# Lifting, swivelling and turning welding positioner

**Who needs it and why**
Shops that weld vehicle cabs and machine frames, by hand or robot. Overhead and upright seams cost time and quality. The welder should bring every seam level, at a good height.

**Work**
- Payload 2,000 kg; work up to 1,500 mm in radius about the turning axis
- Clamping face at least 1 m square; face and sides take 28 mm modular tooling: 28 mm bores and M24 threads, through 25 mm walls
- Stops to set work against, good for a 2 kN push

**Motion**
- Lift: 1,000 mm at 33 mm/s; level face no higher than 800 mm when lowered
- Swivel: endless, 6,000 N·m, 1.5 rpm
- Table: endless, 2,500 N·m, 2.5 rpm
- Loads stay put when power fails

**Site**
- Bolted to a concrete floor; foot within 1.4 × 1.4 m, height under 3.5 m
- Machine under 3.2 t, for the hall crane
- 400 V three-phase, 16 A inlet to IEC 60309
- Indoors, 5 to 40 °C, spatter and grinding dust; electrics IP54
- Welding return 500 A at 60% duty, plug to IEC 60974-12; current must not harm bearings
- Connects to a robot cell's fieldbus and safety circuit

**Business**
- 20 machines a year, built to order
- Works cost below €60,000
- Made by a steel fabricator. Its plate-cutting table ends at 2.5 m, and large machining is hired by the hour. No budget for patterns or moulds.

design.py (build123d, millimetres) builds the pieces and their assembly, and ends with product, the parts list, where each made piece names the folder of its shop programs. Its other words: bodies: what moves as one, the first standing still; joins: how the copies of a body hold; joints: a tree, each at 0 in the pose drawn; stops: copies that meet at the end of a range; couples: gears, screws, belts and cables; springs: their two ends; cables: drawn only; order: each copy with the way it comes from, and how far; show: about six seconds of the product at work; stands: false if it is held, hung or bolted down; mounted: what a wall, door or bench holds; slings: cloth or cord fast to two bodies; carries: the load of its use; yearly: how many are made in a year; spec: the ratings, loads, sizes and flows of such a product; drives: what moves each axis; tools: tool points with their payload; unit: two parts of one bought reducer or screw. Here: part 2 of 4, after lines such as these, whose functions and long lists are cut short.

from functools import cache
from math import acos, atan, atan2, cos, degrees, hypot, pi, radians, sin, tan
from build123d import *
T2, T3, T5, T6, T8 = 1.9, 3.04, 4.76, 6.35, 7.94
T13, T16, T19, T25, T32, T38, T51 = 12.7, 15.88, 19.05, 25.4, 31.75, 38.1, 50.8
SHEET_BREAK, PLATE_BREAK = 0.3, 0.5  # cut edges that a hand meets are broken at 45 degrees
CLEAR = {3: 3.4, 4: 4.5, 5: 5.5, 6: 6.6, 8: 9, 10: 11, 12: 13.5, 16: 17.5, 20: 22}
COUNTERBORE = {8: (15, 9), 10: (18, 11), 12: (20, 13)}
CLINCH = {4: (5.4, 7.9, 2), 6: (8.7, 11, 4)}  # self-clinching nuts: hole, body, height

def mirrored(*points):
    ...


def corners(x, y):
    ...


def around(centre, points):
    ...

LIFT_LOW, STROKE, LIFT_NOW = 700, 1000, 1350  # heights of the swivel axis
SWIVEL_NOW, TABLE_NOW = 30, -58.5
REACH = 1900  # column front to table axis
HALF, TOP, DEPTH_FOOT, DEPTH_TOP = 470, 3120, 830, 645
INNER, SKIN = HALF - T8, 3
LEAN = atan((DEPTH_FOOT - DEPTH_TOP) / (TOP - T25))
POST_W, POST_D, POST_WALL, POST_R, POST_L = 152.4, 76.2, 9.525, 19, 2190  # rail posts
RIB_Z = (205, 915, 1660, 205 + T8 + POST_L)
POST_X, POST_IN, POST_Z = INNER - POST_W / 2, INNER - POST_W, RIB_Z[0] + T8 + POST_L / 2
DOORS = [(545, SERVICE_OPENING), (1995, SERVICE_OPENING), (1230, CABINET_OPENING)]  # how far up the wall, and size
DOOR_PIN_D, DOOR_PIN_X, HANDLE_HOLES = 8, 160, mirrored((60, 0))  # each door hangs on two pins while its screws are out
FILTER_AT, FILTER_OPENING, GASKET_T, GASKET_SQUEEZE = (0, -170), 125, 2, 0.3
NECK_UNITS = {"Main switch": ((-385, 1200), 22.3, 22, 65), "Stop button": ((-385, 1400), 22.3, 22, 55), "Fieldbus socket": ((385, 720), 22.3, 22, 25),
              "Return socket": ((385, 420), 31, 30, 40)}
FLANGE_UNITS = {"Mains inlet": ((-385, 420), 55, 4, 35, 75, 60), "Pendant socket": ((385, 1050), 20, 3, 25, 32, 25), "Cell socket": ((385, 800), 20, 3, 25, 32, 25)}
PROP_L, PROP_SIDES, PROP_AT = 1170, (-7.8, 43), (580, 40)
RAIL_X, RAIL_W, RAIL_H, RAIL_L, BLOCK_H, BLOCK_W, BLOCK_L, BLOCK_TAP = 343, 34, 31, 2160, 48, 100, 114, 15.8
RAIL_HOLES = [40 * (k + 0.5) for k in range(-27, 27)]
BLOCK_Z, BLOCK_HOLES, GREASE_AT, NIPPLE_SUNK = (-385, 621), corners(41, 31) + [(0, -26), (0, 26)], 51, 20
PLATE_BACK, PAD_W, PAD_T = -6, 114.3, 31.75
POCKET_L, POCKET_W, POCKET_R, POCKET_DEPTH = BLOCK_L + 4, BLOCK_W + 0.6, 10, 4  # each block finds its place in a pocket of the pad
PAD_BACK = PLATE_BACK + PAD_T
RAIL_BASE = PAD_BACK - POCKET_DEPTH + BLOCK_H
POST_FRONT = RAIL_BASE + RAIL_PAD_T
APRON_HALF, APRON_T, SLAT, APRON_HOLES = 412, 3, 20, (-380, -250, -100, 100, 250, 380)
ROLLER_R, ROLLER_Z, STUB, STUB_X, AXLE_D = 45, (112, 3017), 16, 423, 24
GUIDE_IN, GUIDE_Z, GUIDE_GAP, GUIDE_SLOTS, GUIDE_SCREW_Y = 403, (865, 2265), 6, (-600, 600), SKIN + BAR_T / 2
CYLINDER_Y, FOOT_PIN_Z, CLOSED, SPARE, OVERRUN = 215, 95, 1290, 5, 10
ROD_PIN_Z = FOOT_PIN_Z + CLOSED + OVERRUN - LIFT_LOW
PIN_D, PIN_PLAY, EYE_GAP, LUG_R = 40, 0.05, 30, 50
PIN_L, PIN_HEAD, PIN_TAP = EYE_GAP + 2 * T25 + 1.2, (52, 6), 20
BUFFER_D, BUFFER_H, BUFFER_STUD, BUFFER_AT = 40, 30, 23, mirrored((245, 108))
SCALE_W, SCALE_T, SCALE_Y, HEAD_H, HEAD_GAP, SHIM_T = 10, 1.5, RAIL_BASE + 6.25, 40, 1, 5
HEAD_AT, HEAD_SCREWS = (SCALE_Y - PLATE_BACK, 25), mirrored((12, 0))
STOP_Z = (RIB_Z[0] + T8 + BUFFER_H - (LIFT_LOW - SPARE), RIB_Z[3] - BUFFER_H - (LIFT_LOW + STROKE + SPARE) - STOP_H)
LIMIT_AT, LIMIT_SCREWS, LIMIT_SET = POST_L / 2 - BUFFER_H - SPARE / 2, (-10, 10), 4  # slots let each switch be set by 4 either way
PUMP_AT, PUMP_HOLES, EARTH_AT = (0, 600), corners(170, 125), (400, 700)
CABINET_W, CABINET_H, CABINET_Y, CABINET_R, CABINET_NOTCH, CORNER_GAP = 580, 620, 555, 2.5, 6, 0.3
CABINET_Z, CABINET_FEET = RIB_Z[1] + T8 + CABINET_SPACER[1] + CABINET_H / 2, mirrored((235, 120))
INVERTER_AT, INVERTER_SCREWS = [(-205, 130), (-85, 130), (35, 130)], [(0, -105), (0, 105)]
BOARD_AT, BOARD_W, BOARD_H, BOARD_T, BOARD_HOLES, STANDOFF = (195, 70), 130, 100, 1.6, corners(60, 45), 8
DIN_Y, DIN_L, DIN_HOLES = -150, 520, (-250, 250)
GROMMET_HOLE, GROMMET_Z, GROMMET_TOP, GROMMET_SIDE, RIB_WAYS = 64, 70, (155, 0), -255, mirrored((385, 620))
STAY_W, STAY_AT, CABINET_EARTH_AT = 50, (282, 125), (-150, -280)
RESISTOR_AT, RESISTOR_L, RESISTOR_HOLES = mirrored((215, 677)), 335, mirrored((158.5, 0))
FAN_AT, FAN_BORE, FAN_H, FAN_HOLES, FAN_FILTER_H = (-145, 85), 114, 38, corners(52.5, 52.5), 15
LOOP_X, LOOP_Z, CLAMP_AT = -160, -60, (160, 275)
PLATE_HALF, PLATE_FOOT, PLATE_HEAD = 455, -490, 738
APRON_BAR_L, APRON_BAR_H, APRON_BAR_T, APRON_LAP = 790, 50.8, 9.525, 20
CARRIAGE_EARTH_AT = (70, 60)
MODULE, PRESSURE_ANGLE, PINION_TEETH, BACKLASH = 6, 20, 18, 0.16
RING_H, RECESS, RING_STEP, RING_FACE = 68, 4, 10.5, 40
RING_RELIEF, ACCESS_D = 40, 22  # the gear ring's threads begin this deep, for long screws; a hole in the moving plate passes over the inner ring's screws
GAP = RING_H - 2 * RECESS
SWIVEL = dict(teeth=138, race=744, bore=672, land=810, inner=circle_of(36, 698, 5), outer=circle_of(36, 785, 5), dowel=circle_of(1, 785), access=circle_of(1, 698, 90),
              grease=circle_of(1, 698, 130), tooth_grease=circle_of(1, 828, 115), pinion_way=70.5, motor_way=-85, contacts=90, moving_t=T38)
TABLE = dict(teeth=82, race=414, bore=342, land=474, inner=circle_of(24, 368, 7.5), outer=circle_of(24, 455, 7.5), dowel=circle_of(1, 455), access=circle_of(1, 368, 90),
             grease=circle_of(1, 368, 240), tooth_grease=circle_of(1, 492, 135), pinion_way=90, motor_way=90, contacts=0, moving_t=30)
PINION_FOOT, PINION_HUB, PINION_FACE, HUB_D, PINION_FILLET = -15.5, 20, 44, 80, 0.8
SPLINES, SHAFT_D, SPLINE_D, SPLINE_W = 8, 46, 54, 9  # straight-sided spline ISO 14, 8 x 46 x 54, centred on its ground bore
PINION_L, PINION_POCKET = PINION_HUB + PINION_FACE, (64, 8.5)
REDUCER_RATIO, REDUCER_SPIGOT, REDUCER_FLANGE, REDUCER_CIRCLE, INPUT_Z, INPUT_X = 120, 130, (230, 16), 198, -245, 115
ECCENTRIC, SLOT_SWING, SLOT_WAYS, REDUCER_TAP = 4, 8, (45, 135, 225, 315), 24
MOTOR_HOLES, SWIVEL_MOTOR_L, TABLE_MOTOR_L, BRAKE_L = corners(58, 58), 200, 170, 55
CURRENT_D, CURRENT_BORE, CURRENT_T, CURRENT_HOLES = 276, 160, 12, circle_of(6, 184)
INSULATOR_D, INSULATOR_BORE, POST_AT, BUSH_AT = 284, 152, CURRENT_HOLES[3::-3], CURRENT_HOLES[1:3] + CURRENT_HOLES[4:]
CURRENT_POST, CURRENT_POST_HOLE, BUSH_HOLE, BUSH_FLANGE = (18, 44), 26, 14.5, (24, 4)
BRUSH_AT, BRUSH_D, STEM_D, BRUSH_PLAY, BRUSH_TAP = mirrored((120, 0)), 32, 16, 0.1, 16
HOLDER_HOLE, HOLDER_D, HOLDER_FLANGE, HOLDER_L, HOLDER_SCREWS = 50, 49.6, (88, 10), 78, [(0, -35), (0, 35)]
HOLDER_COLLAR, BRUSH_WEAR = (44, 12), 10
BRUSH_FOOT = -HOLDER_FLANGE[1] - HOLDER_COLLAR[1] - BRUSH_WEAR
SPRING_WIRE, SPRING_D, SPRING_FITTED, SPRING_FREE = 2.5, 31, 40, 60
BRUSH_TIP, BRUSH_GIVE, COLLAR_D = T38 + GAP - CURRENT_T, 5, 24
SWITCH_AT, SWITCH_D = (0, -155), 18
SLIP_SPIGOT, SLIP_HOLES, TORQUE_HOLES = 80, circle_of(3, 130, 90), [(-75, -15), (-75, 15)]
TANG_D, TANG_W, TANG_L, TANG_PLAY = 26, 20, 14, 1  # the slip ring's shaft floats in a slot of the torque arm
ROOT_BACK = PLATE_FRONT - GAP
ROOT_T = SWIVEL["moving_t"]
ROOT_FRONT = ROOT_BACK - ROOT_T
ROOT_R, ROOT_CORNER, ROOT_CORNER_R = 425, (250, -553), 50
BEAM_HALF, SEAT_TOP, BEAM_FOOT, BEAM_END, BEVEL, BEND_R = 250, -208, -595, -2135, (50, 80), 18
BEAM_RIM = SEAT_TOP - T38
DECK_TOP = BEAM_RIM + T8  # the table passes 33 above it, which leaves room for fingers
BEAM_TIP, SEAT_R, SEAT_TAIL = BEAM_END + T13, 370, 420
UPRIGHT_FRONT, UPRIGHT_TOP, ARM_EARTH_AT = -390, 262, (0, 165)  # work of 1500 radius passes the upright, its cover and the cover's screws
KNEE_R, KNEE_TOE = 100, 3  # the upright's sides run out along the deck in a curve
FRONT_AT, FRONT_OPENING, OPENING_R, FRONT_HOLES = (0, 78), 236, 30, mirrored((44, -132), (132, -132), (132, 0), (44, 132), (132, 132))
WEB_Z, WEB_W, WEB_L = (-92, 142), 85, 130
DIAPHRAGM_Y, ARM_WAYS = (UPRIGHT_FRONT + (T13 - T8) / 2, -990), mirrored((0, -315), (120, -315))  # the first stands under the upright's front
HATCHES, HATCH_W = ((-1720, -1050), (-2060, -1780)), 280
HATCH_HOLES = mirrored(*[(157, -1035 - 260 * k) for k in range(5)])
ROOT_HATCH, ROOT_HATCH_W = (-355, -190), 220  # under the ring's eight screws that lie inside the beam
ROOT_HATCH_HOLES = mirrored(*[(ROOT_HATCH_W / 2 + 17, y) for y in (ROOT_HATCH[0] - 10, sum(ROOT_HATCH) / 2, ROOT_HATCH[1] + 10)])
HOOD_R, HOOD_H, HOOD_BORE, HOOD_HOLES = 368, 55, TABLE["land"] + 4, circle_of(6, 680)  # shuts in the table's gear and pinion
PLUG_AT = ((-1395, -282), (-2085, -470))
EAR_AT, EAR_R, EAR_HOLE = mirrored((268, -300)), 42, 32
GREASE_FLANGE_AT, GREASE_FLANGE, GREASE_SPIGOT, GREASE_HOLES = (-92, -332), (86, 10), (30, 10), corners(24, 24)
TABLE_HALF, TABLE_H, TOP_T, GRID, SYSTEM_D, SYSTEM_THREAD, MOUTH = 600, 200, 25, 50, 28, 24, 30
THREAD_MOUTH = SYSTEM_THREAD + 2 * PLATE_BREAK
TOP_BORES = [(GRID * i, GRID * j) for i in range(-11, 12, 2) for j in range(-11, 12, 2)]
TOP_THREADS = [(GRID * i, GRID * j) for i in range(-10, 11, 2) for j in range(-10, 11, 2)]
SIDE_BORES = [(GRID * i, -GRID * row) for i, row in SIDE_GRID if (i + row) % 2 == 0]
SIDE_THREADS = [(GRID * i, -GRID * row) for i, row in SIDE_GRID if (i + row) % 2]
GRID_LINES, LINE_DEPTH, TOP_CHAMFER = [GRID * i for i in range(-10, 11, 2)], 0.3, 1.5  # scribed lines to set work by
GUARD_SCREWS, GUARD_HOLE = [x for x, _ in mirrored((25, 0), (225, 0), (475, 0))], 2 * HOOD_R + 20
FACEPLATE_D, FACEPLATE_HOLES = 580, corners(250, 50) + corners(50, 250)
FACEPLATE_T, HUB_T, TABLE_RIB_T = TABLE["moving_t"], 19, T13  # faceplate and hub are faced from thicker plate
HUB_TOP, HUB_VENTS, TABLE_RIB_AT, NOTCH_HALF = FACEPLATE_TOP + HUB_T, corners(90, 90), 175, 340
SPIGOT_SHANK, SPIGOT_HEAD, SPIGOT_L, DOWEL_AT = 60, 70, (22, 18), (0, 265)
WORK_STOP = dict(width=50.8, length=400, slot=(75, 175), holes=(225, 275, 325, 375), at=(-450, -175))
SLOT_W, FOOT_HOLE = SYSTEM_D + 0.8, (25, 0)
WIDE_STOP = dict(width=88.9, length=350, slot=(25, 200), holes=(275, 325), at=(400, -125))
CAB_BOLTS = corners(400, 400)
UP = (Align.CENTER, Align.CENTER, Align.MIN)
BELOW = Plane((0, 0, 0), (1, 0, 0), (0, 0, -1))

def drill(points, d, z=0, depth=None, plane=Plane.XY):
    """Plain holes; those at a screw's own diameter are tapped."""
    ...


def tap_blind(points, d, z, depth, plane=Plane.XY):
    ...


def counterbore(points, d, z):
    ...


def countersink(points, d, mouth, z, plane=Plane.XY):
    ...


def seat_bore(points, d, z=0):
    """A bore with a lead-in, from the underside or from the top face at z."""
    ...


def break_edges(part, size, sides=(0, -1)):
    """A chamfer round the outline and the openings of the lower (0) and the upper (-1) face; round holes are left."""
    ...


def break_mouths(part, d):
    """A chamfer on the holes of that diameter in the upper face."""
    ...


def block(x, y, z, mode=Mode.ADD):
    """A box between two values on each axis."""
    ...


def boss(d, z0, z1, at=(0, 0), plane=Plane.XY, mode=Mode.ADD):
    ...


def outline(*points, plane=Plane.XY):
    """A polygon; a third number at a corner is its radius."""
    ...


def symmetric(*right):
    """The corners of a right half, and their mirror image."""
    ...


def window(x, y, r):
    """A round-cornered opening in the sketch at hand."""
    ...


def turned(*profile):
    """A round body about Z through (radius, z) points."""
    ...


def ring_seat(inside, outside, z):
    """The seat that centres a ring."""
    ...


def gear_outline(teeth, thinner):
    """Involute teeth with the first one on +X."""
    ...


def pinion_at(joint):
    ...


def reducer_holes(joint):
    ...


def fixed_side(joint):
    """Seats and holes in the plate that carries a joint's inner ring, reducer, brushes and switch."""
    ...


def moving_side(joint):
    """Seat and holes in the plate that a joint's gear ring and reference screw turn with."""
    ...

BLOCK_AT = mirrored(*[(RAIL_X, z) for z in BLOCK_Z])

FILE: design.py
@cache
def make_brush_holder():
    (flange_d, flange_t), (collar_d, collar_h) = HOLDER_FLANGE, HOLDER_COLLAR
    foot = -flange_t - collar_h
    with BuildPart() as part:
        turned((0, foot), (collar_d / 2 - 1, foot), (collar_d / 2, foot + 1), (collar_d / 2, -flange_t), (flange_d / 2, -flange_t), (flange_d / 2, 0),
               (HOLDER_D / 2, 0), (HOLDER_D / 2, HOLDER_L - 1), (HOLDER_D / 2 - 1, HOLDER_L), (0, HOLDER_L))
        with Locations((0, 0, HOLDER_L)):
            CounterSinkHole(BRUSH_D / 2, BRUSH_D / 2 + 0.5, HOLDER_L, 90)
        drill([(0, 0)], STEM_D + 0.5)
        drill(HOLDER_SCREWS, CLEAR[6])
    return part.part


@cache
def make_brush_spring():
    with BuildPart() as part:
        boss(SPRING_D, 0, SPRING_FITTED)
        drill([(0, 0)], SPRING_D - 2 * SPRING_WIRE)
    return part.part


# ---------------------------------------------------------------- arm

def beam_section(inset, top, plane=Plane.XY):
    """The beam's outline, so far inside its skin, with its underside at 0."""
    slope = atan2(BEVEL[1], BEVEL[0])
    foot = (BEAM_HALF - BEVEL[0] - inset * tan(slope / 2), inset)
    side = (BEAM_HALF - inset, BEVEL[1] + inset * tan(pi / 4 - slope / 2))
    r = BEND_R + T8 - inset
    return outline(*symmetric((*foot, r), (*side, r), (side[0], top)), plane=plane)


@cache
def make_root_plate():
    (x, y), r = ROOT_CORNER, ROOT_CORNER_R
    way = atan2(y, x) + acos((ROOT_R - r) / hypot(x, y))
    top, side, foot = (ROOT_R * cos(way), ROOT_R * sin(way)), (x + r * cos(way), y + r * sin(way)), (x, y - r)
    with BuildPart() as part:
        with BuildSketch():
            with BuildLine():
                ThreePointArc(top, (0, ROOT_R), (-top[0], top[1]))
                for s in (-1, 1):
                    Line((s * top[0], top[1]), (s * side[0], side[1]))
                    RadiusArc((s * side[0], side[1]), (s * foot[0], foot[1]), s * r)
                Line((-foot[0], foot[1]), foot)
            make_face()
        extrude(amount=ROOT_T, dir=(0, 0, 1))
        break_edges(part, PLATE_BREAK)
        moving_side(SWIVEL)
        break_mouths(part, COUNTERBORE[12][0])
        ring_seat(INSULATOR_BORE, INSULATOR_D, 0)
        drill(BUSH_AT, BUSH_HOLE)
        drill(POST_AT, CURRENT_POST_HOLE)
        drill([(0, 0)], SLIP_SPIGOT)
        drill(SLIP_HOLES + [ARM_EARTH_AT], 6)
    return part.part


@cache
def make_beam():
    height = BEAM_RIM - BEAM_FOOT
    with BuildPart() as part:
        extrude(beam_section(0, height, Plane.XZ.offset(-ROOT_FRONT)), ROOT_FRONT - BEAM_TIP)
        extrude(beam_section(T8, height, Plane.XZ.offset(-ROOT_FRONT)), ROOT_FRONT - BEAM_TIP, mode=Mode.SUBTRACT)
        rim = part.edges().filter_by(Axis.Y).group_by(Axis.Z)[-1].sort_by(Axis.X)
        chamfer([rim[0], rim[-1]], PLATE_BREAK)
        with BuildSketch():
            for (y0, y1), width in zip((*HATCHES, ROOT_HATCH), (HATCH_W, HATCH_W, ROOT_HATCH_W)):
                with Locations((0, (y0 + y1) / 2)):
                    RectangleRounded(width, y1 - y0, OPENING_R)
        extrude(amount=T8, mode=Mode.SUBTRACT)
        drill(HATCH_HOLES + ROOT_HATCH_HOLES, 6, 0, 10)
        drill([(y, z - BEAM_FOOT) for y, z in PLUG_AT], 10, -BEAM_HALF, 10, Plane.YZ)
    return part.part


@cache
def make_diaphragm():
    height = BEAM_RIM - BEAM_FOOT
    with BuildPart() as part:
        with BuildSketch():
            add(beam_section(T8 + 0.05, height))
            window((-150, 150), (65, height - 140), 50)
        extrude(amount=T8)
        drill(around((0, -BEAM_FOOT), ARM_WAYS), GROMMET_HOLE)
    return part.part


@cache
def make_deck():
    with BuildPart() as part:
        with BuildSketch():
            add(outline(*symmetric((BEAM_HALF, SEAT_TAIL - REACH), (BEAM_HALF, ROOT_FRONT))))
            window((-165, 165), (UPRIGHT_FRONT + 65, ROOT_FRONT - 45), 60)  # cable way and hand hole
        extrude(amount=T8)
        break_edges(part, PLATE_BREAK)
    return part.part


@cache
def make_upright():
    with BuildPart() as part:
        with BuildSketch():
            add(outline(*symmetric((BEAM_HALF - T13, DECK_TOP), (BEAM_HALF - T13, UPRIGHT_TOP))))
            with Locations(FRONT_AT):
                RectangleRounded(FRONT_OPENING, FRONT_OPENING, OPENING_R, mode=Mode.SUBTRACT)
        extrude(amount=T13)
        break_edges(part, PLATE_BREAK, [-1])
        drill(around(FRONT_AT, FRONT_HOLES), 6)
    return part.part


@cache
def make_upright_side():
    toe, top = UPRIGHT_FRONT - KNEE_R - 10, DECK_TOP + KNEE_TOE
    with BuildPart() as part:
        extrude(outline((ROOT_FRONT, DECK_TOP), (ROOT_FRONT, UPRIGHT_TOP), (UPRIGHT_FRONT, UPRIGHT_TOP), (UPRIGHT_FRONT, top, KNEE_R), (toe, top), (toe, DECK_TOP)), T13)
        break_edges(part, PLATE_BREAK)
    return part.part


@cache
def make_upright_cap():
    with BuildPart() as part:
        extrude(outline(*symmetric((BEAM_HALF, UPRIGHT_FRONT, 3), (BEAM_HALF, ROOT_FRONT))), T8)
        break_edges(part, PLATE_BREAK)
    return part.part


@cache
def make_web():
    with BuildPart() as part:
        extrude(outline((0, 0), (WEB_W, 0), (WEB_W, 10), (10, WEB_L), (0, WEB_L)), T13)
    return part.part


@cache
def make_seat_plate():
    with BuildPart() as part:
        with BuildSketch():
            Circle(SEAT_R)
            Rectangle(2 * BEAM_HALF, SEAT_TAIL, align=(Align.CENTER, Align.MIN))
        extrude(amount=T38)
        break_edges(part, PLATE_BREAK)
        fixed_side(TABLE)
        drill([(0, 0)], 70)  # for a rotary feedthrough
        tap_blind(HOOD_HOLES, 6, T38, 12)
    return part.part


@cache
def make_hood_band():
    with BuildPart() as part:
        with BuildSketch(Plane.YZ):
            Rectangle(HOOD_H, T2, align=(Align.MIN, Align.MIN))
        revolve(axis=Axis((0, 0, HOOD_R), (0, -1, 0)))
    return part.part


@cache
def make_hood_lid():
    with BuildPart() as part:
        boss(2 * HOOD_R, 0, T2)
        drill([(0, 0)], HOOD_BORE)
        drill(HOOD_HOLES, CLEAR[6])
    return part.part


@cache
def make_end_plate():
    with BuildPart() as part:
        with BuildSketch():
            add(outline(*symmetric((BEAM_HALF - BEVEL[0], BEAM_FOOT), (BEAM_HALF, BEAM_FOOT + BEVEL[1]), (BEAM_HALF, BEAM_RIM))))
            with Locations(*EAR_AT):
                Circle(EAR_R)
        extrude(amount=T13)
        break_edges(part, PLATE_BREAK, [-1])
        drill(EAR_AT, EAR_HOLE)
        break_mouths(part, EAR_HOLE)
        chamfer(part.edges().filter_by(GeomType.CIRCLE).group_by(Axis.Z)[0], PLATE_BREAK)  # the ears' backs; the rest of that face's outline is a seam
        drill([GREASE_FLANGE_AT], GREASE_SPIGOT[0] + 1)
        drill(around(GREASE_FLANGE_AT, GREASE_HOLES), 6)
    return part.part


@cache
def make_grease_flange():
    (d, t), (spigot_d, spigot_l) = GREASE_FLANGE, GREASE_SPIGOT
    with BuildPart() as part:
        turned((0, -spigot_l), (spigot_d / 2 - 1, -spigot_l), (spigot_d / 2, 1 - spigot_l), (spigot_d / 2, 0), (d / 2, 0), (d / 2, t - 1.5), (d / 2 - 1.5, t), (0, t))
        drill([(0, 0)], 8)
        drill(GREASE_HOLES, CLEAR[6])
    return part.part


@cache
def make_front_cover():
    with BuildPart() as part:
        with BuildSketch():
            RectangleRounded(FRONT_OPENING + 54, FRONT_OPENING + 54, 10)
        extrude(amount=T2)
        break_edges(part, SHEET_BREAK)
        drill(FRONT_HOLES, CLEAR[6])
    return part.part


@cache
def make_hatch_cover():
    with BuildPart() as part:
        extrude(outline(*symmetric((HATCH_W / 2 + 30, HATCHES[1][0] - 30, 10), (HATCH_W / 2 + 30, HATCHES[0][1] + 30, 10))), T2)
        break_edges(part, SHEET_BREAK)
        drill(HATCH_HOLES, CLEAR[6])
    return part.part


@cache
def make_root_cover():
    with BuildPart() as part:
        extrude(outline(*symmetric((ROOT_HATCH_W / 2 + 30, ROOT_HATCH[0] - 30, 10), (ROOT_HATCH_W / 2 + 30, ROOT_HATCH[1] + 30, 10))), T2)
        break_edges(part, SHEET_BREAK)
        drill(ROOT_HATCH_HOLES, CLEAR[6])
    return part.part


# ---------------------------------------------------------------- table

@cache
def make_faceplate():
    with BuildPart() as part:
        boss(FACEPLATE_D, 0, FACEPLATE_T)
        moving_side(TABLE)
        drill(CURRENT_HOLES, 8)
        seat_bore([(0, 0)], SPIGOT_SHANK, FACEPLATE_T)
        drill(FACEPLATE_HOLES, 16)
        drill([DOWEL_AT], 12)
    return part.part


@cache
def make_spigot():
    shank, head = (SPIGOT_SHANK + 0.08) / 2, (SPIGOT_HEAD - 0.08) / 2
    below, above = SPIGOT_L
    with BuildPart() as part:
        turned((0, -below), (shank - 1, -below), (shank, 2 - below), (shank, 0), (head, 0), (head, above - 4), (head - 2, above), (0, above))
    return part.part


@cache
def make_hub_plate():
    with BuildPart() as part:
        boss(FACEPLATE_D, 0, HUB_T)
        seat_bore([(0, 0)], SPIGOT_HEAD)
        drill(FACEPLATE_HOLES, CLEAR[16])
        drill(HUB_VENTS, 8.5)
        drill([DOWEL_AT], 12.5)
    return part.part


@cache
def make_table_top():
    with BuildPart() as part:
        with BuildSketch():
            Rectangle(2 * TABLE_HALF, 2 * TABLE_HALF)
        extrude(amount=TOP_T)
        chamfer(part.edges().group_by(Axis.Z)[-1], TOP_CHAMFER)
        for plane in (Plane.XZ, Plane.YZ):
            with BuildSketch(plane), Locations(*[(u, TOP_T) for u in GRID_LINES]):
                RegularPolygon(LINE_DEPTH, 4)
            extrude(amount=TABLE_HALF, both=True, mode=Mode.SUBTRACT)
        countersink(TOP_BORES, SYSTEM_D, MOUTH, TOP_T)
        countersink(TOP_THREADS, SYSTEM_THREAD, THREAD_MOUTH, TOP_T)
    return part.part


@cache
def make_table_side():
    with BuildPart() as part:
        block((-TABLE_HALF, TABLE_HALF - T25), (-TABLE_H, -TOP_T), (0, T25))
        outer = part.edges().group_by(Axis.Z)[-1]
        chamfer([outer.sort_by(axis)[0] for axis in (Axis.X, Axis.Y)], PLATE_BREAK)  # the table's corner and lower edge; the other two edges are seams
        countersink(SIDE_BORES, SYSTEM_D, MOUTH, T25)
        countersink(SIDE_THREADS, SYSTEM_THREAD, THREAD_MOUTH, T25)
        tap_blind([(x, T25 / 2) for x in GUARD_SCREWS], 6, TABLE_H, 12, Plane.XZ)
    return part.part


def table_rib(slot):
    """A rib that bridges the gear's hood; slot is where it is halved to cross the other pair."""
    end = TABLE_HALF - T25
    with BuildPart() as part:
        with BuildSketch():
            add(outline(*symmetric((NOTCH_HALF, HUB_TOP, 20), (NOTCH_HALF + 10, -TABLE_H), (end, -TABLE_H), (end, -TOP_T))))
            with Locations(*mirrored((TABLE_RIB_AT, slot))):
                Rectangle(TABLE_RIB_T + 1, -HUB_TOP - TOP_T + 1, mode=Mode.SUBTRACT)
        extrude(amount=TABLE_RIB_T)
    return part.part


@cache
def make_long_rib():
    return table_rib(HUB_TOP)


@cache
def make_cross_rib():
    return table_rib(-TOP_T)


GUARD_HOLES = [p for x in GUARD_SCREWS for y in (TABLE_HALF - T25 / 2,) for p in ((x, -y), (y, x), (-x, y), (-y, -x))]


@cache
def make_guard_plate():
    """One half of the table's floor; each half slides out sideways to be emptied."""
    with BuildPart() as part:
        with BuildSketch():
            add(outline((0.5, 2 - TABLE_HALF), (TABLE_HALF - 2, 2 - TABLE_HALF, 5), (TABLE_HALF - 2, TABLE_HALF - 2, 5), (0.5, TABLE_HALF - 2)))
            Circle(GUARD_HOLE / 2, mode=Mode.SUBTRACT)
        extrude(amount=T2)
        break_edges(part, SHEET_BREAK)
        drill([(x, y) for x, y in GUARD_HOLES if x > 0], CLEAR[6])
    return part.part


def work_stop(width, length, slot, holes, at):
    with BuildPart() as part:
        block((0, length), (-width / 2, width / 2), (0, T25))
        with BuildSketch():
            SlotCenterPoint((sum(slot) / 2, 0), (slot[0], 0), SLOT_W)
        extrude(amount=T25, mode=Mode.SUBTRACT)
        break_edges(part, PLATE_BREAK)
        drill([(x, 0) for x in holes], SYSTEM_D)
        drill([FOOT_HOLE], SLOT_W)
    return part.part


@cache
def make_work_stop():
    return work_stop(**WORK_STOP)


@cache
def make_wide_stop():
    return work_stop(**WIDE_STOP)


# ---------------------------------------------------------------- bought: fasteners

@cache
def screw(standard, d, length):
    key = {3: 2, 4: 3, 5: 4, 6: 5, 8: 6, 10: 8, 12: 10, 16: 14}.get(d) if standard == "ISO4762" else {3: 2, 4: 2.5, 6: 4, 8: 5, 10: 6}.get(d)
    tip = [(0, -length), (d / 2 - 0.4, -length), (d / 2, 0.4 - length)]
    with BuildPart() as part:
        if standard == "ISO4762":
            r, top = {4: 7, 5: 8.5, 6: 10, 8: 13, 10: 16, 12: 18, 16: 24}[d] / 2, d
            turned(*tip, (d / 2, 0), (r, 0), (r, 0.9 * d), (r - 0.1 * d, d), (0, d))
        elif standard == "ISO10642":
            top = 0
            turned(*tip, (d / 2, -0.62 * d), (1.12 * d, 0), (0, 0))
        elif standard == "ISO4017":
            flats, top = {16: (24, 10), 24: (36, 15)}[d]
            turned(*tip, (d / 2, 0), (0, 0))
            with BuildSketch():
                RegularPolygon(flats / 2, 6, major_radius=False)
            extrude(amount=top)
        else:
            head, top = {3: (5.6, 2.4), 4: (7.6, 2.2), 6: (10.5, 3.3), 8: (14, 4.4), 10: (17.5, 5.5)}[d]
            turned(*tip, (d / 2, 0), (head / 2, 0), (head / 2, 0.15 * top), (0.43 * head, 0.5 * top), (0.24 * head, top), (0, top))
        if standard != "ISO4017":
            with BuildSketch(Plane.XY.offset(top)):
                RegularPolygon(key / 2, 6, major_radius=False)
            extrude(amount=-0.5 * (top or 0.7 * d), mode=Mode.SUBTRACT)
    return part.part


@cache
def make_anchor():
    """Stud, washer and nut; the stud's length in the floor is left off"""
    with BuildPart() as part:
        boss(20, -T25, 34)
        boss(37, 0, 3)
        with BuildSketch(Plane.XY.offset(3)):
            RegularPolygon(15, 6, major_radius=False)
        extrude(amount=18)
    return part.part


def dowel(d, length):
    with BuildPart() as part:
        turned((0, 0), (0.4 * d, 0), (d / 2, 0.1 * d), (d / 2, length - 0.1 * d), (0.4 * d, length), (0, length))
    return part.part


@cache
def make_dowel():
    return dowel(12, 30)


@cache
def make_door_pin():
    return dowel(DOOR_PIN_D, 24)


@cache
def washer(bore, d, t):
    with BuildPart() as part:
        boss(d, 0, t)
        drill([(0, 0)], bore)
    return part.part


@cache
def make_ring_nut():
    with BuildPart() as part:
        with BuildSketch():
            RegularPolygon(6.5, 6, major_radius=False)
        extrude(amount=6.8)
        turned((0, 6.8), (6.1, 6.8), (5.2, 9.2), (0, 9.2))
        drill([(0, 0)], 8)
    return part.part


@cache
def make_hood_post():
    with BuildPart() as part:
        with BuildSketch():
            RegularPolygon(5, 6, major_radius=False)
        extrude(amount=HOOD_H)
        boss(6, -10, 0)
        drill([(0, 0)], 6, HOOD_H, 12)
    return part.part


@cache
def make_access_plug():
    r = ACCESS_D / 2
    with BuildPart() as part:
        turned((0, -10), (r - 1, -10), (r, -8), (r, 0), (r + 3, 0), (r + 2, 2), (0, 2))
    return part.part


@cache
def make_door_handle():
    (x0, _), (x1, _) = HANDLE_HOLES
    with BuildPart() as part:
        with BuildSketch(Plane.XZ):
            add(outline((x0 - 7, 0), (x0 - 7, 45, 22), (x1 + 7, 45, 22), (x1 + 7, 0), (x1 - 7, 0), (x1 - 7, 34, 12), (x0 + 7, 34, 12), (x0 + 7, 0)))
        extrude(amount=9, both=True)
        drill(HANDLE_HOLES, 6, 0, 12, BELOW)
    return part.part


def clinch_nut(d):
    hole, body, height = CLINCH[d]
    with BuildPart() as part:
        turned((d / 2, -0.9), (hole / 2, -0.9), (hole / 2, 0), (body / 2, 0), (body / 2, height), (d / 2, height))
    return part.part


@cache
def make_clinch_nut():
    return clinch_nut(4)


@cache
def make_earth_nut():
    return clinch_nut(6)


@cache
def make_earth_washer():
    with BuildPart() as part:
        boss(11, 0, 0.7)
        drill([(0, 0)], 6.4)
        with PolarLocations(5.5, 8):
            Box(2.4, 1.6, 2, mode=Mode.SUBTRACT)
    return part.part


@cache
def make_standoff():
    with BuildPart() as part:
        boss(4.2, 0, STANDOFF)
        drill([(0, 0)], 3)
    return part.part


def nipple(z):
    """The hexagon and the head of a grease nipple."""
    with BuildSketch(Plane.XY.offset(z)) as hexagon:
        RegularPolygon(4.5, 6, major_radius=False)
    extrude(hexagon.sketch, 4)
    turned((0, z + 4), (2.4, z + 4), (2.4, z + 6), (3.25, z + 8), (2, z + 10), (0, z + 10))


@cache
def make_grease_nipple():
    with BuildPart() as part:
        turned((0, -6), (4, -6), (4, 0), (0, 0))
        nipple(0)
    return part.part


@cache
def make_block_nipple():
    """Its tube passes the carriage, and seals in the thread of the block's own port."""
    with BuildPart() as part:
        length = PAD_T - POCKET_DEPTH + T38 - NIPPLE_SUNK + 2
        turned((0, -6), (3, -6), (3, 0), (4, 0), (4, length), (0, length))
        nipple(length)
    return part.part


@cache
def make_load_ring():
    with BuildPart() as part:
        boss(40, 0, 22)
        with Locations((44, 0, 8)):
            Torus(25, 7)
        drill([(0, 0)], 16.5)
    return part.part

def clamping_bolt(shank, length, head):
    with BuildPart() as part:
        turned((0, -length), (shank / 2 - 1.5, -length), (shank / 2, 1.5 - length), (shank / 2, 0), (head / 2, 0), (head / 2, 18), (head / 2 - 2, 20), (0, 20))
        with BuildSketch(Plane.XY.offset(20)):
            RegularPolygon(7, 6, major_radius=False)
        extrude(amount=-12, mode=Mode.SUBTRACT)
    return part.part


@cache
def make_clamping_bolt():
    with BuildPart() as part:
        add(clamping_bolt(SYSTEM_D - 0.02, 62, 42))
        with Locations((0, 0, -2 * T25 - 2)), PolarLocations(SYSTEM_D / 2 - 3.62, 5, 20):
            Sphere(4)  # the balls, driven out behind the wall
    return part.part


@cache
def make_screw_bolt():
    return clamping_bolt(SYSTEM_THREAD, 50, 38)


# ---------------------------------------------------------------- bought: lift

def rail_section(play):
    x = RAIL_W / 2 + play
    return outline(*symmetric((x, 0), (x, 7), (x - 5, 12), (x - 5, 17), (x, 22), (x, RAIL_H - 3 + play), (x - 3, RAIL_H + play)), plane=Plane.YZ)


@cache
def make_rail():
    with BuildPart() as part:
        extrude(rail_section(0), RAIL_L / 2, both=True)
        counterbore([(x, 0) for x in RAIL_HOLES], 8, RAIL_H)
    return part.part


@cache
def make_guide_block():
    with BuildPart() as part:
        block((-BLOCK_L / 2, BLOCK_L / 2), (-35, 35), (7.5, BLOCK_H - 0.5))
        block((-40, 40), (-BLOCK_W / 2, BLOCK_W / 2), (BLOCK_H - 18, BLOCK_H))
        extrude(rail_section(0.04), BLOCK_L, both=True, mode=Mode.SUBTRACT)
        drill([(y, x) for x, y in BLOCK_HOLES], 10, BLOCK_H, BLOCK_TAP)
        drill([(GREASE_AT, 0)], 6, BLOCK_H, 9)  # grease port
    return part.part


@cache
def make_cylinder_barrel():
    travel = STROKE + 2 * OVERRUN
    with BuildPart() as part:
        boss(90, -14, 14, plane=Plane.YZ)
        block((-14, 14), (-35, 35), (0, 60))
        block((-55, 55), (-55, 55), (58, 135))
        boss(95, 135, CLOSED - 140)
        boss(110, CLOSED - 140, CLOSED - 75)
        boss(80, 95, 145 + travel, mode=Mode.SUBTRACT)
        boss(56.1, 100, CLOSED, mode=Mode.SUBTRACT)
        drill([(0, 0)], PIN_D, plane=Plane.YZ)
        drill(mirrored((42, 75)), 8, -55, 18, Plane.XZ)
    return part.part


@cache
def make_cylinder_rod():
    with BuildPart() as part:
        boss(90, -14, 14, plane=Plane.YZ)
        block((-14, 14), (-24, 24), (-62, 0))
        boss(56, 145 - CLOSED, -60)
        boss(79.9, 95 - CLOSED, 145 - CLOSED)
        drill([(0, 0)], PIN_D, plane=Plane.YZ)
    return part.part


@cache
def make_holding_valve():
    with BuildPart() as part:
        block((-55, 55), (-15, 55), (0, 45))
        boss(36, 45, 100, (0, 25))  # solenoid
        boss(22, -75, -55, (-35, 22), Plane.XZ)  # hose union
        drill(mirrored((42, 0)), CLEAR[8])
    return part.part


@cache
def make_power_unit():
    with BuildPart() as part:
        block((-190, 190), (-140, 140), (0, 6))
        block((-40, 40), (-75, 75), (6, 200))  # manifold, with the gear pump and the relief valve
        block((-24, 24), (-70, 10), (200, 250))  # proportional lowering valve
        boss(40, 250, 290, (0, -30))
        boss(45, 200, 270, (0, 45))  # return filter
        with BuildSketch(Plane.YZ.offset(-40)):  # tank
            with Locations((0, 125)):
                RectangleRounded(205, 225, 25)
        extrude(amount=-255)
        boss(48, 237, 268, (-220, 0))  # filler and breather
        for d, x0, x1 in ((150, 40, 55), (172, 55, 225), (182, 225, 295)):  # motor
            boss(d, x0, x1, (0, 115), Plane.YZ)
        block((85, 185), (-50, 50), (190, 250))  # terminal box
        drill(PUMP_HOLES, CLEAR[8])
    return part.part


@cache
def make_buffer():
    with BuildPart() as part:
        turned((0, -BUFFER_STUD), (4, -BUFFER_STUD), (4, 0), (BUFFER_D / 2, 0), (BUFFER_D / 2, BUFFER_H - 3), (BUFFER_D / 2 - 3, BUFFER_H), (0, BUFFER_H))
    return part.part


@cache
def make_limit_switch():
    with BuildPart() as part:
        Box(40, 40, 42, align=UP)
        for width, depth in ((CLEAR[5], 42), (9.5, 12)):
            with BuildSketch(Plane.XY.offset(42)), Locations(*[(x, 0) for x in LIMIT_SCREWS]):
                SlotCenterToCenter(2 * LIMIT_SET, width)
            extrude(amount=-depth, mode=Mode.SUBTRACT)
    return part.part


@cache
def make_height_scale():
    with BuildPart() as part:
        Box(STROKE + 50, SCALE_W, SCALE_T, align=UP)
    return part.part


@cache
def make_read_head():
    with BuildPart() as part:
        Box(40, 28, HEAD_H, align=UP)
        drill(HEAD_SCREWS, 6, 0, 18, BELOW)
    return part.part


@cache
def make_shim():
    """Peeled until the read head rides 1 mm over the scale."""
    with BuildPart() as part:
        Box(40, 28, SHIM_T, align=UP)
        drill(HEAD_SCREWS, CLEAR[6])
    return part.part


@cache
def make_roller():
    """The spring roller's axle."""
    with BuildPart() as part:
        boss(AXLE_D, -APRON_HALF, APRON_HALF, plane=Plane.YZ)
        boss(AXLE_D + 10, -20, 20, plane=Plane.YZ)  # the spring's anchor
        Box(2 * STUB_X + 18, STUB, STUB)
        drill(mirrored((STUB_X, 0)), CLEAR[6], plane=Plane.XZ)
    return part.part


@cache
def make_roller_drum():
    """A drum of 70 with the 0.8 m of apron that are wound on it; at most the roll grows to 112. Drum and turns are one solid"""
    with BuildPart() as part:
        boss(2 * ROLLER_R, -APRON_HALF, APRON_HALF, plane=Plane.YZ)
        boss(AXLE_D + 0.1, -APRON_HALF, APRON_HALF, plane=Plane.YZ, mode=Mode.SUBTRACT)
        boss(AXLE_D + 12, -20.2, 20.2, plane=Plane.YZ, mode=Mode.SUBTRACT)
    return part.part


def apron(length):
    """The length that is paid out: slats on a band of webbing, from the roller's axis along +Y, with half a turn on the roll."""
    with BuildPart() as part:
        block((-APRON_HALF, APRON_HALF), (0, length), (0, 1))
        with BuildSketch(Plane.YZ):
            with Locations(*[(length - SLAT * (k + 0.5), 1) for k in range(int(length / SLAT))]):
                Trapezoid(SLAT - 1, APRON_T - 1, 50, align=(Align.CENTER, Align.MIN))
            with Locations((0, -ROLLER_R)):
                Circle(ROLLER_R + 1)
                Circle(ROLLER_R, mode=Mode.SUBTRACT)
                Rectangle(ROLLER_R + 2, 2 * ROLLER_R + 2, align=(Align.MIN, Align.CENTER), mode=Mode.SUBTRACT)
        extrude(amount=APRON_HALF, both=True)
        drill([(x, length - APRON_LAP / 2) for x in APRON_HOLES], CLEAR[6])
    return part.part


@cache
def make_lower_apron():
    return apron(LIFT_NOW + PLATE_FOOT - ROLLER_Z[0])


@cache
def make_upper_apron():
    return apron(ROLLER_Z[1] - LIFT_NOW - PLATE_HEAD)


# ---------------------------------------------------------------- bought: rotary joints

def inner_ring(joint):
    """Its balls and lip seals are one band, and its grease port is left off"""
    race, bore, middle, top = joint["race"] / 2, joint["bore"] / 2, RING_H / 2, RING_H - RING_STEP
    with BuildPart() as part:
        turned((bore + 1, 0), (race - 1, 0), (race - 1, middle - 9), (race + 8, middle), (race - 1, middle + 9), (race - 1, top), (bore, top), (bore, 1))
        counterbore(joint["inner"], 12, top)
    return part.part


def gear_ring(joint):
    race, land, middle, top = joint["race"] / 2, joint["land"] / 2, RING_H / 2, RING_STEP + RING_FACE
    with BuildPart() as part:
        extrude(Pos(0, 0, RING_STEP) * gear_outline(joint["teeth"], BACKLASH / 2), RING_FACE, dir=(0, 0, 1))
        turned((0, top), (land, top), (land, RING_H - 1), (land - 1, RING_H), (0, RING_H))
        revolve(outline((0, 0), (race + 1, 0), (race + 1, middle - 7.1), (race + 8.1, middle), (race + 1, middle + 7.1), (race + 1, RING_H), (0, RING_H), plane=Plane.XZ), Axis.Z, mode=Mode.SUBTRACT)
        drill(joint["outer"], 12)
        drill(joint["outer"], CLEAR[12], RING_H, RING_RELIEF)
        drill(joint["dowel"], 12, RING_H, 18)
    return part.part


@cache
def make_swivel_inner_ring():
    return inner_ring(SWIVEL)


@cache
def make_swivel_gear_ring():
    return gear_ring(SWIVEL)


@cache
def make_table_inner_ring():
    return inner_ring(TABLE)


@cache
def make_table_gear_ring():
    return gear_ring(TABLE)


@cache
def make_reducer_case():
    r, (flange_d, flange_t) = REDUCER_SPIGOT / 2 - 0.03, REDUCER_FLANGE
    with BuildPart() as part:
        section = outline((0, -20), (r - 1, -20), (r, -21), (r, -T38), (flange_d / 2, -T38), (flange_d / 2, -T38 - flange_t), (0, -T38 - flange_t), plane=Plane.XZ.offset(-ECCENTRIC))
        revolve(section, Axis((0, ECCENTRIC, 0), (0, 0, 1)))
        with BuildSketch():
            for way in SLOT_WAYS:
                SlotArc(CenterArc((0, ECCENTRIC), REDUCER_CIRCLE / 2, way - SLOT_SWING, 2 * SLOT_SWING, mode=Mode.PRIVATE), CLEAR[12])
        extrude(amount=-T38 - flange_t, mode=Mode.SUBTRACT)
        turned((0, -T38 - 1), (78, -T38 - 1), (78, -180), (68, -188), (68, -300), (55, -310), (0, -310))
        boss(100, 0, INPUT_X - 14, (0, INPUT_Z), Plane.YZ)
        with BuildSketch(Plane.YZ.offset(INPUT_X)):
            with Locations((0, INPUT_Z)):
                RectangleRounded(142, 142, 12)
        extrude(amount=-14)
        revolve(outline((0, 0), (32.55, 0), (32.55, -99.9), (62, -99.9), (62, -170.1), (15.05, -170.1), (15.05, -281), (0, -281), plane=Plane.XZ), Axis.Z, mode=Mode.SUBTRACT)
        boss(40.1, 0, INPUT_X, (0, INPUT_Z), Plane.YZ, Mode.SUBTRACT)
        boss(52, 29.9, 50.1, (0, INPUT_Z), Plane.YZ, Mode.SUBTRACT)
        boss(110, INPUT_X - 4, INPUT_X, (0, INPUT_Z), Plane.YZ, Mode.SUBTRACT)
        drill(around((0, INPUT_Z), MOTOR_HOLES), 10, INPUT_X, 14, Plane.YZ)
    return part.part


@cache
def make_reducer_output():
    end, r = PINION_FOOT + PINION_L - PINION_POCKET[1] - 1, (SHAFT_D - 0.03) / 2
    with BuildPart() as part:
        turned((0, end), (r - 1, end), (r, end - 1), (r, PINION_FOOT), (32.5, PINION_FOOT), (32.5, -100), (60, -100), (60, -170), (15, -170), (15, -280), (0, -280))
        with Locations((0, 0, PINION_FOOT)), PolarLocations(SHAFT_D / 2, SPLINES):
            Box(SPLINE_D - SHAFT_D - 0.8, SPLINE_W - 0.05, end - 1 - PINION_FOOT, align=UP)
        drill([(0, 0)], 10, end, 22)
    return part.part


@cache
def make_reducer_input():
    with BuildPart() as part:
        turned((0, 16 - INPUT_X), (20, 16 - INPUT_X), (20, 30 - INPUT_X), (25, 30 - INPUT_X), (25, 50 - INPUT_X), (20, 50 - INPUT_X), (20, -6), (0, -6))
        drill([(0, 0)], 24, 0, 52)
        block((0, 15.3), (-4, 4), (-52, 0), Mode.SUBTRACT)
    return part.part


def motor_stator(length):
    with BuildPart() as part:
        with BuildSketch():
            RectangleRounded(140, 140, 12)
        extrude(amount=12)
        turned((0, -3.5), (54.4, -3.5), (54.97, -3), (54.97, 0), (0, 0))
        extrude(outline(*symmetric((32, -65), (65, -32), (65, 32), (32, 65)), plane=Plane.XY.offset(12)), length - 12)
        block((65, 105), (-25, 25), (length - 60, length - 10))  # keyed socket for power and brake
        boss(82, 29.9, length - 29.9, mode=Mode.SUBTRACT)
        drill([(0, 0)], 30.1)
        drill(MOTOR_HOLES, CLEAR[10])
    return part.part


def motor_rotor(length):
    with BuildPart() as part:
        turned((0, -50), (11, -50), (12, -49), (12, -5), (15, -5), (15, 30), (40, 30), (40, length - 30), (15, length - 30), (15, length + 20),
               (45, length + 20), (45, length + 28), (6, length + 28), (6, length + BRAKE_L + 20), (0, length + BRAKE_L + 20))
        block((8, 15), (-4, 4), (-46, -10))  # key to DIN 6885
    return part.part


@cache
def make_swivel_stator():
    return motor_stator(SWIVEL_MOTOR_L)


@cache
def make_swivel_rotor():
    return motor_rotor(SWIVEL_MOTOR_L)


@cache
def make_table_stator():
    return motor_stator(TABLE_MOTOR_L)


@cache
def make_table_rotor():
    return motor_rotor(TABLE_MOTOR_L)


@cache
def make_brake():
    with BuildPart() as part:
        turned((16, 0), (62, 0), (62, BRAKE_L), (7, BRAKE_L), (7, 28.3), (47, 28.3), (47, 19.7), (16, 19.7))
    return part.part


@cache
def make_encoder():
    with BuildPart() as part:
        turned((6.1, 0), (36, 0), (36, 36), (32, 40), (0, 40), (0, 21), (6.1, 21))
        boss(20, 30, 58, (0, 20), Plane.YZ)  # keyed socket
    return part.part


@cache
def make_reference_switch():
    with BuildPart() as part:
        boss(SWITCH_D, 0, T38 + GAP - 11)
        with BuildSketch():
            RegularPolygon(12, 6, major_radius=False)
        extrude(amount=-5)
        boss(12, -18, -5)
    return part.part


@cache
def make_brush():
    r, foot = (BRUSH_D - BRUSH_PLAY) / 2, BRUSH_FOOT
    with BuildPart() as part:
        turned((0, foot), (STEM_D / 2 - 0.5, foot), (STEM_D / 2, foot + 0.5), (STEM_D / 2, BRUSH_GIVE), (COLLAR_D / 2, BRUSH_GIVE), (COLLAR_D / 2, SPRING_FITTED),
               (r - 0.5, SPRING_FITTED), (r, SPRING_FITTED + 0.5), (r, BRUSH_TIP - 1), (r - 1, BRUSH_TIP), (0, BRUSH_TIP))
        drill([(0, 0)], 8, -foot, BRUSH_TAP, BELOW)
    return part.part


@cache
def make_cable_lug():
    with BuildPart() as part:
        block((-11, 16), (-10, 10), (0, 3))
        boss(18, 15, 42, (0, 9), Plane.YZ)
        drill([(0, 0)], 8.4)
    return part.part


@cache
def make_earth_lug():
    with BuildPart() as part:
        block((-6, 10), (-6, 6), (0, 1))
        boss(7, 9, 22, (0, 3.5), Plane.YZ)
        drill([(0, 0)], 6.4)
    return part.part


@cache
def make_slip_ring_case():
    r = SLIP_SPIGOT / 2 - 0.05
    with BuildPart() as part:
        turned((25.1, -6), (r - 1, -6), (r, -5), (r, 0), (76, 0), (76, 10), (55, 10), (55, 120), (0, 120), (0, 105.1), (40.5, 105.1), (40.5, 14.9), (25.1, 14.9))
        drill(SLIP_HOLES, CLEAR[6])
    return part.part


@cache
def make_slip_ring_shaft():
    shoulder = T3 + 2 - ROOT_T - GAP
    with BuildPart() as part:
        turned((0, shoulder - TANG_L), (TANG_D / 2, shoulder - TANG_L), (TANG_D / 2, shoulder), (25, shoulder), (25, 15), (40, 15), (40, 105), (0, 105))
        for side in (-1, 1):  # the flats, with a lead-in
            flat = [(TANG_W / 2, shoulder), (TANG_D, shoulder), (TANG_D, shoulder - TANG_L), (TANG_W / 2 - 2, shoulder - TANG_L), (TANG_W / 2, shoulder - TANG_L + 4)]
            extrude(outline(*[(side * x, z) for x, z in flat], plane=Plane.XZ), TANG_D, both=True, mode=Mode.SUBTRACT)
    return part.part


# ---------------------------------------------------------------- bought: controls

@cache
def make_inverter():
    with BuildPart() as part:
        Box(100, 226, 4, align=UP)
        Box(100, 190, 150, align=UP)
        with Locations((0, 50, 150)):
            Box(60, 50, 4, align=UP)  # keypad
        drill(INVERTER_SCREWS, CLEAR[4])
    return part.part


@cache
def make_fan():
    with BuildPart() as part:
        with BuildSketch():
            RectangleRounded(120, 120, 6)
        extrude(amount=FAN_H)
        drill([(0, 0)], FAN_BORE)
        drill(FAN_HOLES, CLEAR[4])
        boss(50, 0, FAN_H - 4)
        with PolarLocations(40, 4):  # struts
            Box(38, 5, 3, align=UP)
        with Locations((0, 0, FAN_H / 2)), PolarLocations(37, 7):  # the blades are one solid with the frame
            Box(30, 26, 1.5, rotation=(40, 0, 0))
    return part.part


@cache
def make_fan_filter():
    with BuildPart() as part:
        with BuildSketch():
            RectangleRounded(120, 120, 6)
        extrude(amount=FAN_FILTER_H)
        with Locations((0, 0, FAN_FILTER_H / 2)), GridLocations(0, 10, 1, 9):  # louvres; the mat behind them is left off
            Box(92, 6, FAN_FILTER_H, mode=Mode.SUBTRACT)
        drill(FAN_HOLES, CLEAR[4])
    return part.part


@cache
def make_door_filter():
    half = FILTER_OPENING / 2
    with BuildPart() as part:
        with BuildSketch():
            RectangleRounded(150, 150, 6)
        extrude(amount=6)
        with BuildSketch():
            RectangleRounded(FILTER_OPENING - 0.4, FILTER_OPENING - 0.4, 3)
        extrude(amount=-20)
        for side in (-1, 1):  # catches
            extrude(outline((side * (half - 1), -T2), (side * (half + 0.6), -T2), (side * (half - 1), -10), plane=Plane.XZ), 15, both=True)
        with GridLocations(0, 11, 1, 10):  # louvres; the mat behind them is left off
            Box(112, 7, 50, mode=Mode.SUBTRACT)
    return part.part


@cache
def make_brake_resistor():
    with BuildPart() as part:
        Box(RESISTOR_L, 45, 3, align=UP)
        Box(RESISTOR_L - 40, 60, 30, align=UP)
        drill(RESISTOR_HOLES, CLEAR[5])
    return part.part


@cache
def make_din_rail():
    """Top-hat rail 35 x 7.5 to EN 60715."""
    with BuildPart() as part:
        extrude(outline(*symmetric((13.5, 0), (13.5, 6.5), (17.5, 6.5), (17.5, 7.5), (12.5, 7.5), (12.5, 1)), plane=Plane.YZ), DIN_L / 2, both=True)
        drill([(x, 0) for x in DIN_HOLES], CLEAR[4])
    return part.part


MODULES = {"Breaker": (-205, 54, 85, 72), "Contactor": (-150, 45, 80, 90), "Power supply": (-45, 55, 125, 115), "Safety relay": (0, 23, 100, 115),
           "Controller": (70, 110, 100, 75), "Valve amplifier": (139, 23, 100, 115), "Terminal strip": (198, 90, 55, 48)}  # place on the rail, width, height, depth


@cache
def rail_module(name):
    _, width, height, depth = MODULES[name]
    with BuildPart() as part:
        block((-width / 2, width / 2), (-height / 2, height / 2), (3, 0.7 * depth))
        block((-width / 2, width / 2), (-22.5, 22.5), (3, depth))
        extrude(outline(*symmetric((17, 0), (17, 6.5), (17.5, 6.5), (17.5, 7.5)), plane=Plane.YZ), width, both=True, mode=Mode.SUBTRACT)
    return part.part


def grommet(t):
    """Those in the cabinet have a membrane that closes round each lead, which is left off"""
    r = GROMMET_HOLE / 2
    with BuildPart() as part:
        turned((r - 5, -2), (r + 3, -2), (r + 3, 0), (r, 0), (r, t), (r + 3, t), (r + 3, t + 2), (r - 5, t + 2))
    return part.part


@cache
def make_grommet():
    return grommet(T2)


@cache
def make_plate_grommet():
    return grommet(T8)


@cache
def flange_unit(name):
    _, hole, d, behind, width, pitch = FLANGE_UNITS[name]
    outside, inside, height = (64, 56.1, 45) if name == "Mains inlet" else (23, 18, 25)
    with BuildPart() as part:
        with BuildSketch():
            RectangleRounded(width, width, 3)
        extrude(amount=4)
        boss(outside, 4, height)
        drill([(0, 0)], inside, height, height - 8)
        boss(hole - 1, -behind, 0)
        drill(corners(pitch / 2, pitch / 2), CLEAR[d])
    return part.part


@cache
def neck_unit(name):
    """The part that shows, with the threaded neck that passes the wall."""
    neck = NECK_UNITS[name][2]
    with BuildPart() as part:
        boss(neck, -T5 - 12, 0)
        if name == "Main switch":
            with BuildSketch():
                RectangleRounded(64, 64, 6)
            extrude(amount=4)
            boss(50, 4, 14)
            block((-24, 24), (-6, 6), (14, 36))
        elif name == "Stop button":
            turned((0, 0), (15, 0), (15, 18), (20, 18), (20, 26), (12, 32), (0, 33))
        else:
            boss(neck + 10, 0, 18)
            drill([(0, 0)], 13, 18, 20)
    return part.part


@cache
def neck_back(name):
    """The nut behind the wall, with the shrouded terminals."""
    _, _, neck, behind = NECK_UNITS[name]
    with BuildPart() as part:
        with BuildSketch():
            RegularPolygon(neck / 2 + 5, 6, major_radius=False)
        extrude(amount=-8)
        boss(44 if behind > 30 else 30, -behind + T5, -8)
        drill([(0, 0)], neck, 0, 14)
    return part.part


@cache
def make_pendant():
    with BuildPart() as part:
        with BuildSketch():
            RectangleRounded(80, 290, 14)
        extrude(amount=55)
        for x, y in mirrored((19, 10), (19, -35), (19, -80)) + [(0, 55)]:  # two buttons an axis, and the speed knob
            boss(24, 55, 62, (x, y))
        boss(40, 55, 82, (0, 108))  # stop button
        boss(20, 145, 175, (0, 28), Plane.XZ)
    return part.part


# ---------------------------------------------------------------- the work

@cache
def make_cab():
    """The excavator cab that is being welded."""
    half, rear, roof = 625, 745, 1570
    bars = [(-718, 205), (-732, 590), (-722, 990), (-642, 1425)]
    with BuildPart() as part:
        extrude(outline((-610, 0), (rear, 0, 40), (rear, roof, 40), (-500, roof, 120), (-632, 1150, 1200), (-655, 500, 1500), plane=Plane.YZ), half, both=True)
        extrude(outline((-560, 6), (rear - 30, 6), (rear - 30, roof - 40), (-470, roof - 40), (-580, 1150), (-600, 500), plane=Plane.YZ), half - 50, both=True, mode=Mode.SUBTRACT)
        extrude(outline((-555, 80, 110), (50, 80, 20), (375, 410, 20), (375, 1490, 60), (-440, 1490, 130), (-565, 1130, 1000), (-588, 500, 1200), plane=Plane.YZ), half, both=True, mode=Mode.SUBTRACT)
        extrude(outline(*symmetric((560, 200, 60), (560, 1440, 60)), plane=Plane.XZ.offset(400)), 400, mode=Mode.SUBTRACT)  # windscreen
        block((-540, 540), (-700, -TABLE_HALF), (0, 230), Mode.SUBTRACT)
        block((-125, 115), (-622, -590), (8, 135))
        block((-200, 200), (rear - 45, rear - 25), (1000, 1050))
        extrude(outline((-745, roof - 20), (-745, roof), (-380, roof + 10), (-380, roof - 20), plane=Plane.YZ), half + 25, both=True)  # visor
        for side in (-1, 1):
            extrude(outline((-735, roof - 10), (-660, 1400), (-540, 1400), (-440, roof - 10), plane=Plane.YZ.offset(side * 607)), 35, both=True)
            block(sorted((side * 545, side * 622)), (-735, -600), (150, 215))
        for x in (-590, -525, -375, -225, -75, 75, 225, 375, 525, 590):  # guard
            with BuildSketch(Plane.YZ.offset(x)):
                with BuildLine():
                    front, back = Spline(*[(y - 18, z) for y, z in bars]), Spline(*[(y + 18, z) for y, z in bars])
                    Line(front @ 0, back @ 0)
                    Line(front @ 1, back @ 1)
                make_face()
            extrude(amount=5, both=True)
        for y, z in bars[1], (-647, 1408):
            boss(28, -600, 600, (y, z), Plane.YZ)
        for z in range(222, 570, 37):
            for x0, x1 in ((-590, 590),) if z > 350 else ((-590, -225), (75, 590)):
                boss(9, x0, x1, (-728, z), Plane.YZ)
        block((-90, -60), (-760, -690), (190, 355), Mode.SUBTRACT)
        drill(CAB_BOLTS, 26, 6, 8)
    return part.part


# ---------------------------------------------------------------- where each copy stands

X, Y, Z = Vector(1, 0, 0), Vector(0, 1, 0), Vector(0, 0, 1)
FLIP = Rot(180, 0, 0)


def frame(origin, x, z):
    return Plane(origin, x, z).location


def facing(y):
    """Upright, read from the front, with its thickness toward the viewer."""
    return frame((0, y, 0), X, -Y)


def sideways(x, y=0, z=0):
    return frame((x, y, z), Y, X)


def spots(base, points, z=0, turn=Location()):
    return [base * Pos(x, y, z) * turn for x, y in points]


WORLD = Location()
CARRIAGE = Pos(0, 0, LIFT_NOW)
ARM = CARRIAGE * Rot(0, SWIVEL_NOW, 0)
TABLE_FACE = ARM * Pos(0, -REACH, 0) * Rot(0, 0, TABLE_NOW)
BACK = frame((0, DEPTH_FOOT, T25), -X, (0, cos(LEAN), sin(LEAN)))
CABINET = frame((0, CABINET_Y, CABINET_Z), -X, Y)
PLATE = CARRIAGE * facing(PLATE_BACK)
ROOT = ARM * facing(ROOT_BACK)
END = ARM * facing(BEAM_TIP)
FACEPLATE = TABLE_FACE * Pos(0, 0, SEAT_TOP + GAP)
TABLE_FRONT = TABLE_FACE * facing(-TABLE_HALF)
PINS = [sideways(-EYE_GAP / 2 - T25, CYLINDER_Y, z) for z in (FOOT_PIN_Z, LIFT_NOW + ROD_PIN_Z)]
VALVE = frame((0, CYLINDER_Y + 55, FOOT_PIN_Z + 75), -X, Y)
PUMP = Pos(*PUMP_AT, RIB_Z[0] + T8)
EARTHS = [Pos(*EARTH_AT, RIB_Z[0] + T8) * Rot(0, 0, -90), CABINET * Pos(*CABINET_EARTH_AT, T2) * Rot(0, 0, 180), PLATE * Pos(*CARRIAGE_EARTH_AT) * FLIP * Rot(0, 0, 90),
          ROOT * Pos(*ARM_EARTH_AT, ROOT_T) * Rot(0, 0, -90)]
STAYS = [CABINET * frame((side * CABINET_W / 2, *STAY_AT), -side * Z, side * X) for side in (-1, 1)]
RESISTORS = spots(WORLD, RESISTOR_AT, RIB_Z[2] + T8)
PROPS = [frame((side * HALF, *PROP_AT), Z, side * X) for side in (-1, 1)]
FAN = CABINET * frame((FAN_AT[0], CABINET_H / 2, FAN_AT[1]), X, Y)
STOP_LUGS = [CARRIAGE * sideways(x - T25 / 2, PLATE_BACK, z) for z in STOP_Z for x, _ in BUFFER_AT]
READ_HEAD = STOP_LUGS[3] * Pos(*HEAD_AT, T25 + SHIM_T)
LIMITS = [frame((-POST_IN, POST_FRONT + POST_D / 2, POST_Z + end * LIMIT_AT), Z, X) for end in (-1, 1)]
BRACKETS = [frame((side * INNER, 0, z), Y, -side * X) for z in ROLLER_Z for side in (-1, 1)]
GUIDES = [Pos(0, 0, z) * Rot(0, turn, 0) for turn in (180, 0) for z in GUIDE_Z]
CLAMPS = [Pos(LOOP_X, PLATE_BACK, LIFT_NOW + LOOP_Z - T13 / 2), Pos(LOOP_X, CABINET_Y, CABINET_Z + CLAMP_AT[1] + T13 / 2) * FLIP]
SLIP_RING = ROOT * Pos(0, 0, ROOT_T)
BLOCKS = [frame((x, RAIL_BASE, LIFT_NOW + z), Z if z > 0 else -Z, -Y) for x, z in BLOCK_AT]
OPENINGS = [BACK * Pos(0, y) for y, _ in DOORS]
LEAVES = OPENINGS[:2] + [OPENINGS[2] * Pos(0, 0, GASKET_T - GASKET_SQUEEZE)]
APRON_COVERS = [CARRIAGE * Pos(0, PAD_BACK - APRON_T, z) * Rot(0, turn, 0) for z, turn in ((PLATE_FOOT, 180), (PLATE_HEAD, 0))]

# For each rotary joint: its sizes, the face of its fixed plate, its angle and its motor's length
JOINTS = [(SWIVEL, PLATE * Pos(0, 0, T38), -SWIVEL_NOW, SWIVEL_MOTOR_L), (TABLE, ARM * Pos(0, -REACH, SEAT_TOP), TABLE_NOW, TABLE_MOTOR_L)]
SEATS = [seat for _, seat, *_ in JOINTS]
MOVING = [seat * Rot(0, 0, angle) * Pos(0, 0, GAP) for _, seat, angle, *_ in JOINTS]
REDUCERS = [seat * Pos(*pinion_at(j)) * Rot(0, 0, j["motor_way"]) for j, seat, *_ in JOINTS]
REDUCER_BOLTS = [p for j, seat, *_ in JOINTS for p in spots(seat, reducer_holes(j), -T38 - REDUCER_FLANGE[1], FLIP)]
SHAFTS = [seat * Pos(*pinion_at(j)) * Rot(0, 0, j["pinion_way"] + 180 + (180 - (angle - j["pinion_way"]) * j["teeth"]) / PINION_TEETH) for j, seat, angle, *_ in JOINTS]
MOTORS = [reducer * frame((INPUT_X, 0, INPUT_Z), Z, X) for reducer in REDUCERS]
BRAKES = [motor * Pos(0, 0, joint[3]) for motor, joint in zip(MOTORS, JOINTS)]
CONTACTS = [seat * Rot(0, 0, j["contacts"]) * Pos(0, 0, -T38) for j, seat, *_ in JOINTS]
HOLDERS = [p for base in CONTACTS for p in spots(base, BRUSH_AT)]
LUGS = [p * Pos(0, 0, BRUSH_FOOT) * Rot(0, 0, 90) * FLIP for p in HOLDERS] + spots(ROOT, POST_AT, CURRENT_POST[1], Rot(0, 0, -90))
RING_STACKS = spots(ROOT, POST_AT, CURRENT_POST[1] + 3) + spots(ROOT, BUSH_AT, ROOT_T + BUSH_FLANGE[1])
WASHERS = [p * Pos(0, 0, PIN_L) for p in PINS] + [p * Pos(0, 0, PINION_FOOT + PINION_L - PINION_POCKET[1]) for p in SHAFTS]

PLACE = {
    # column
    "Base plate": [WORLD],
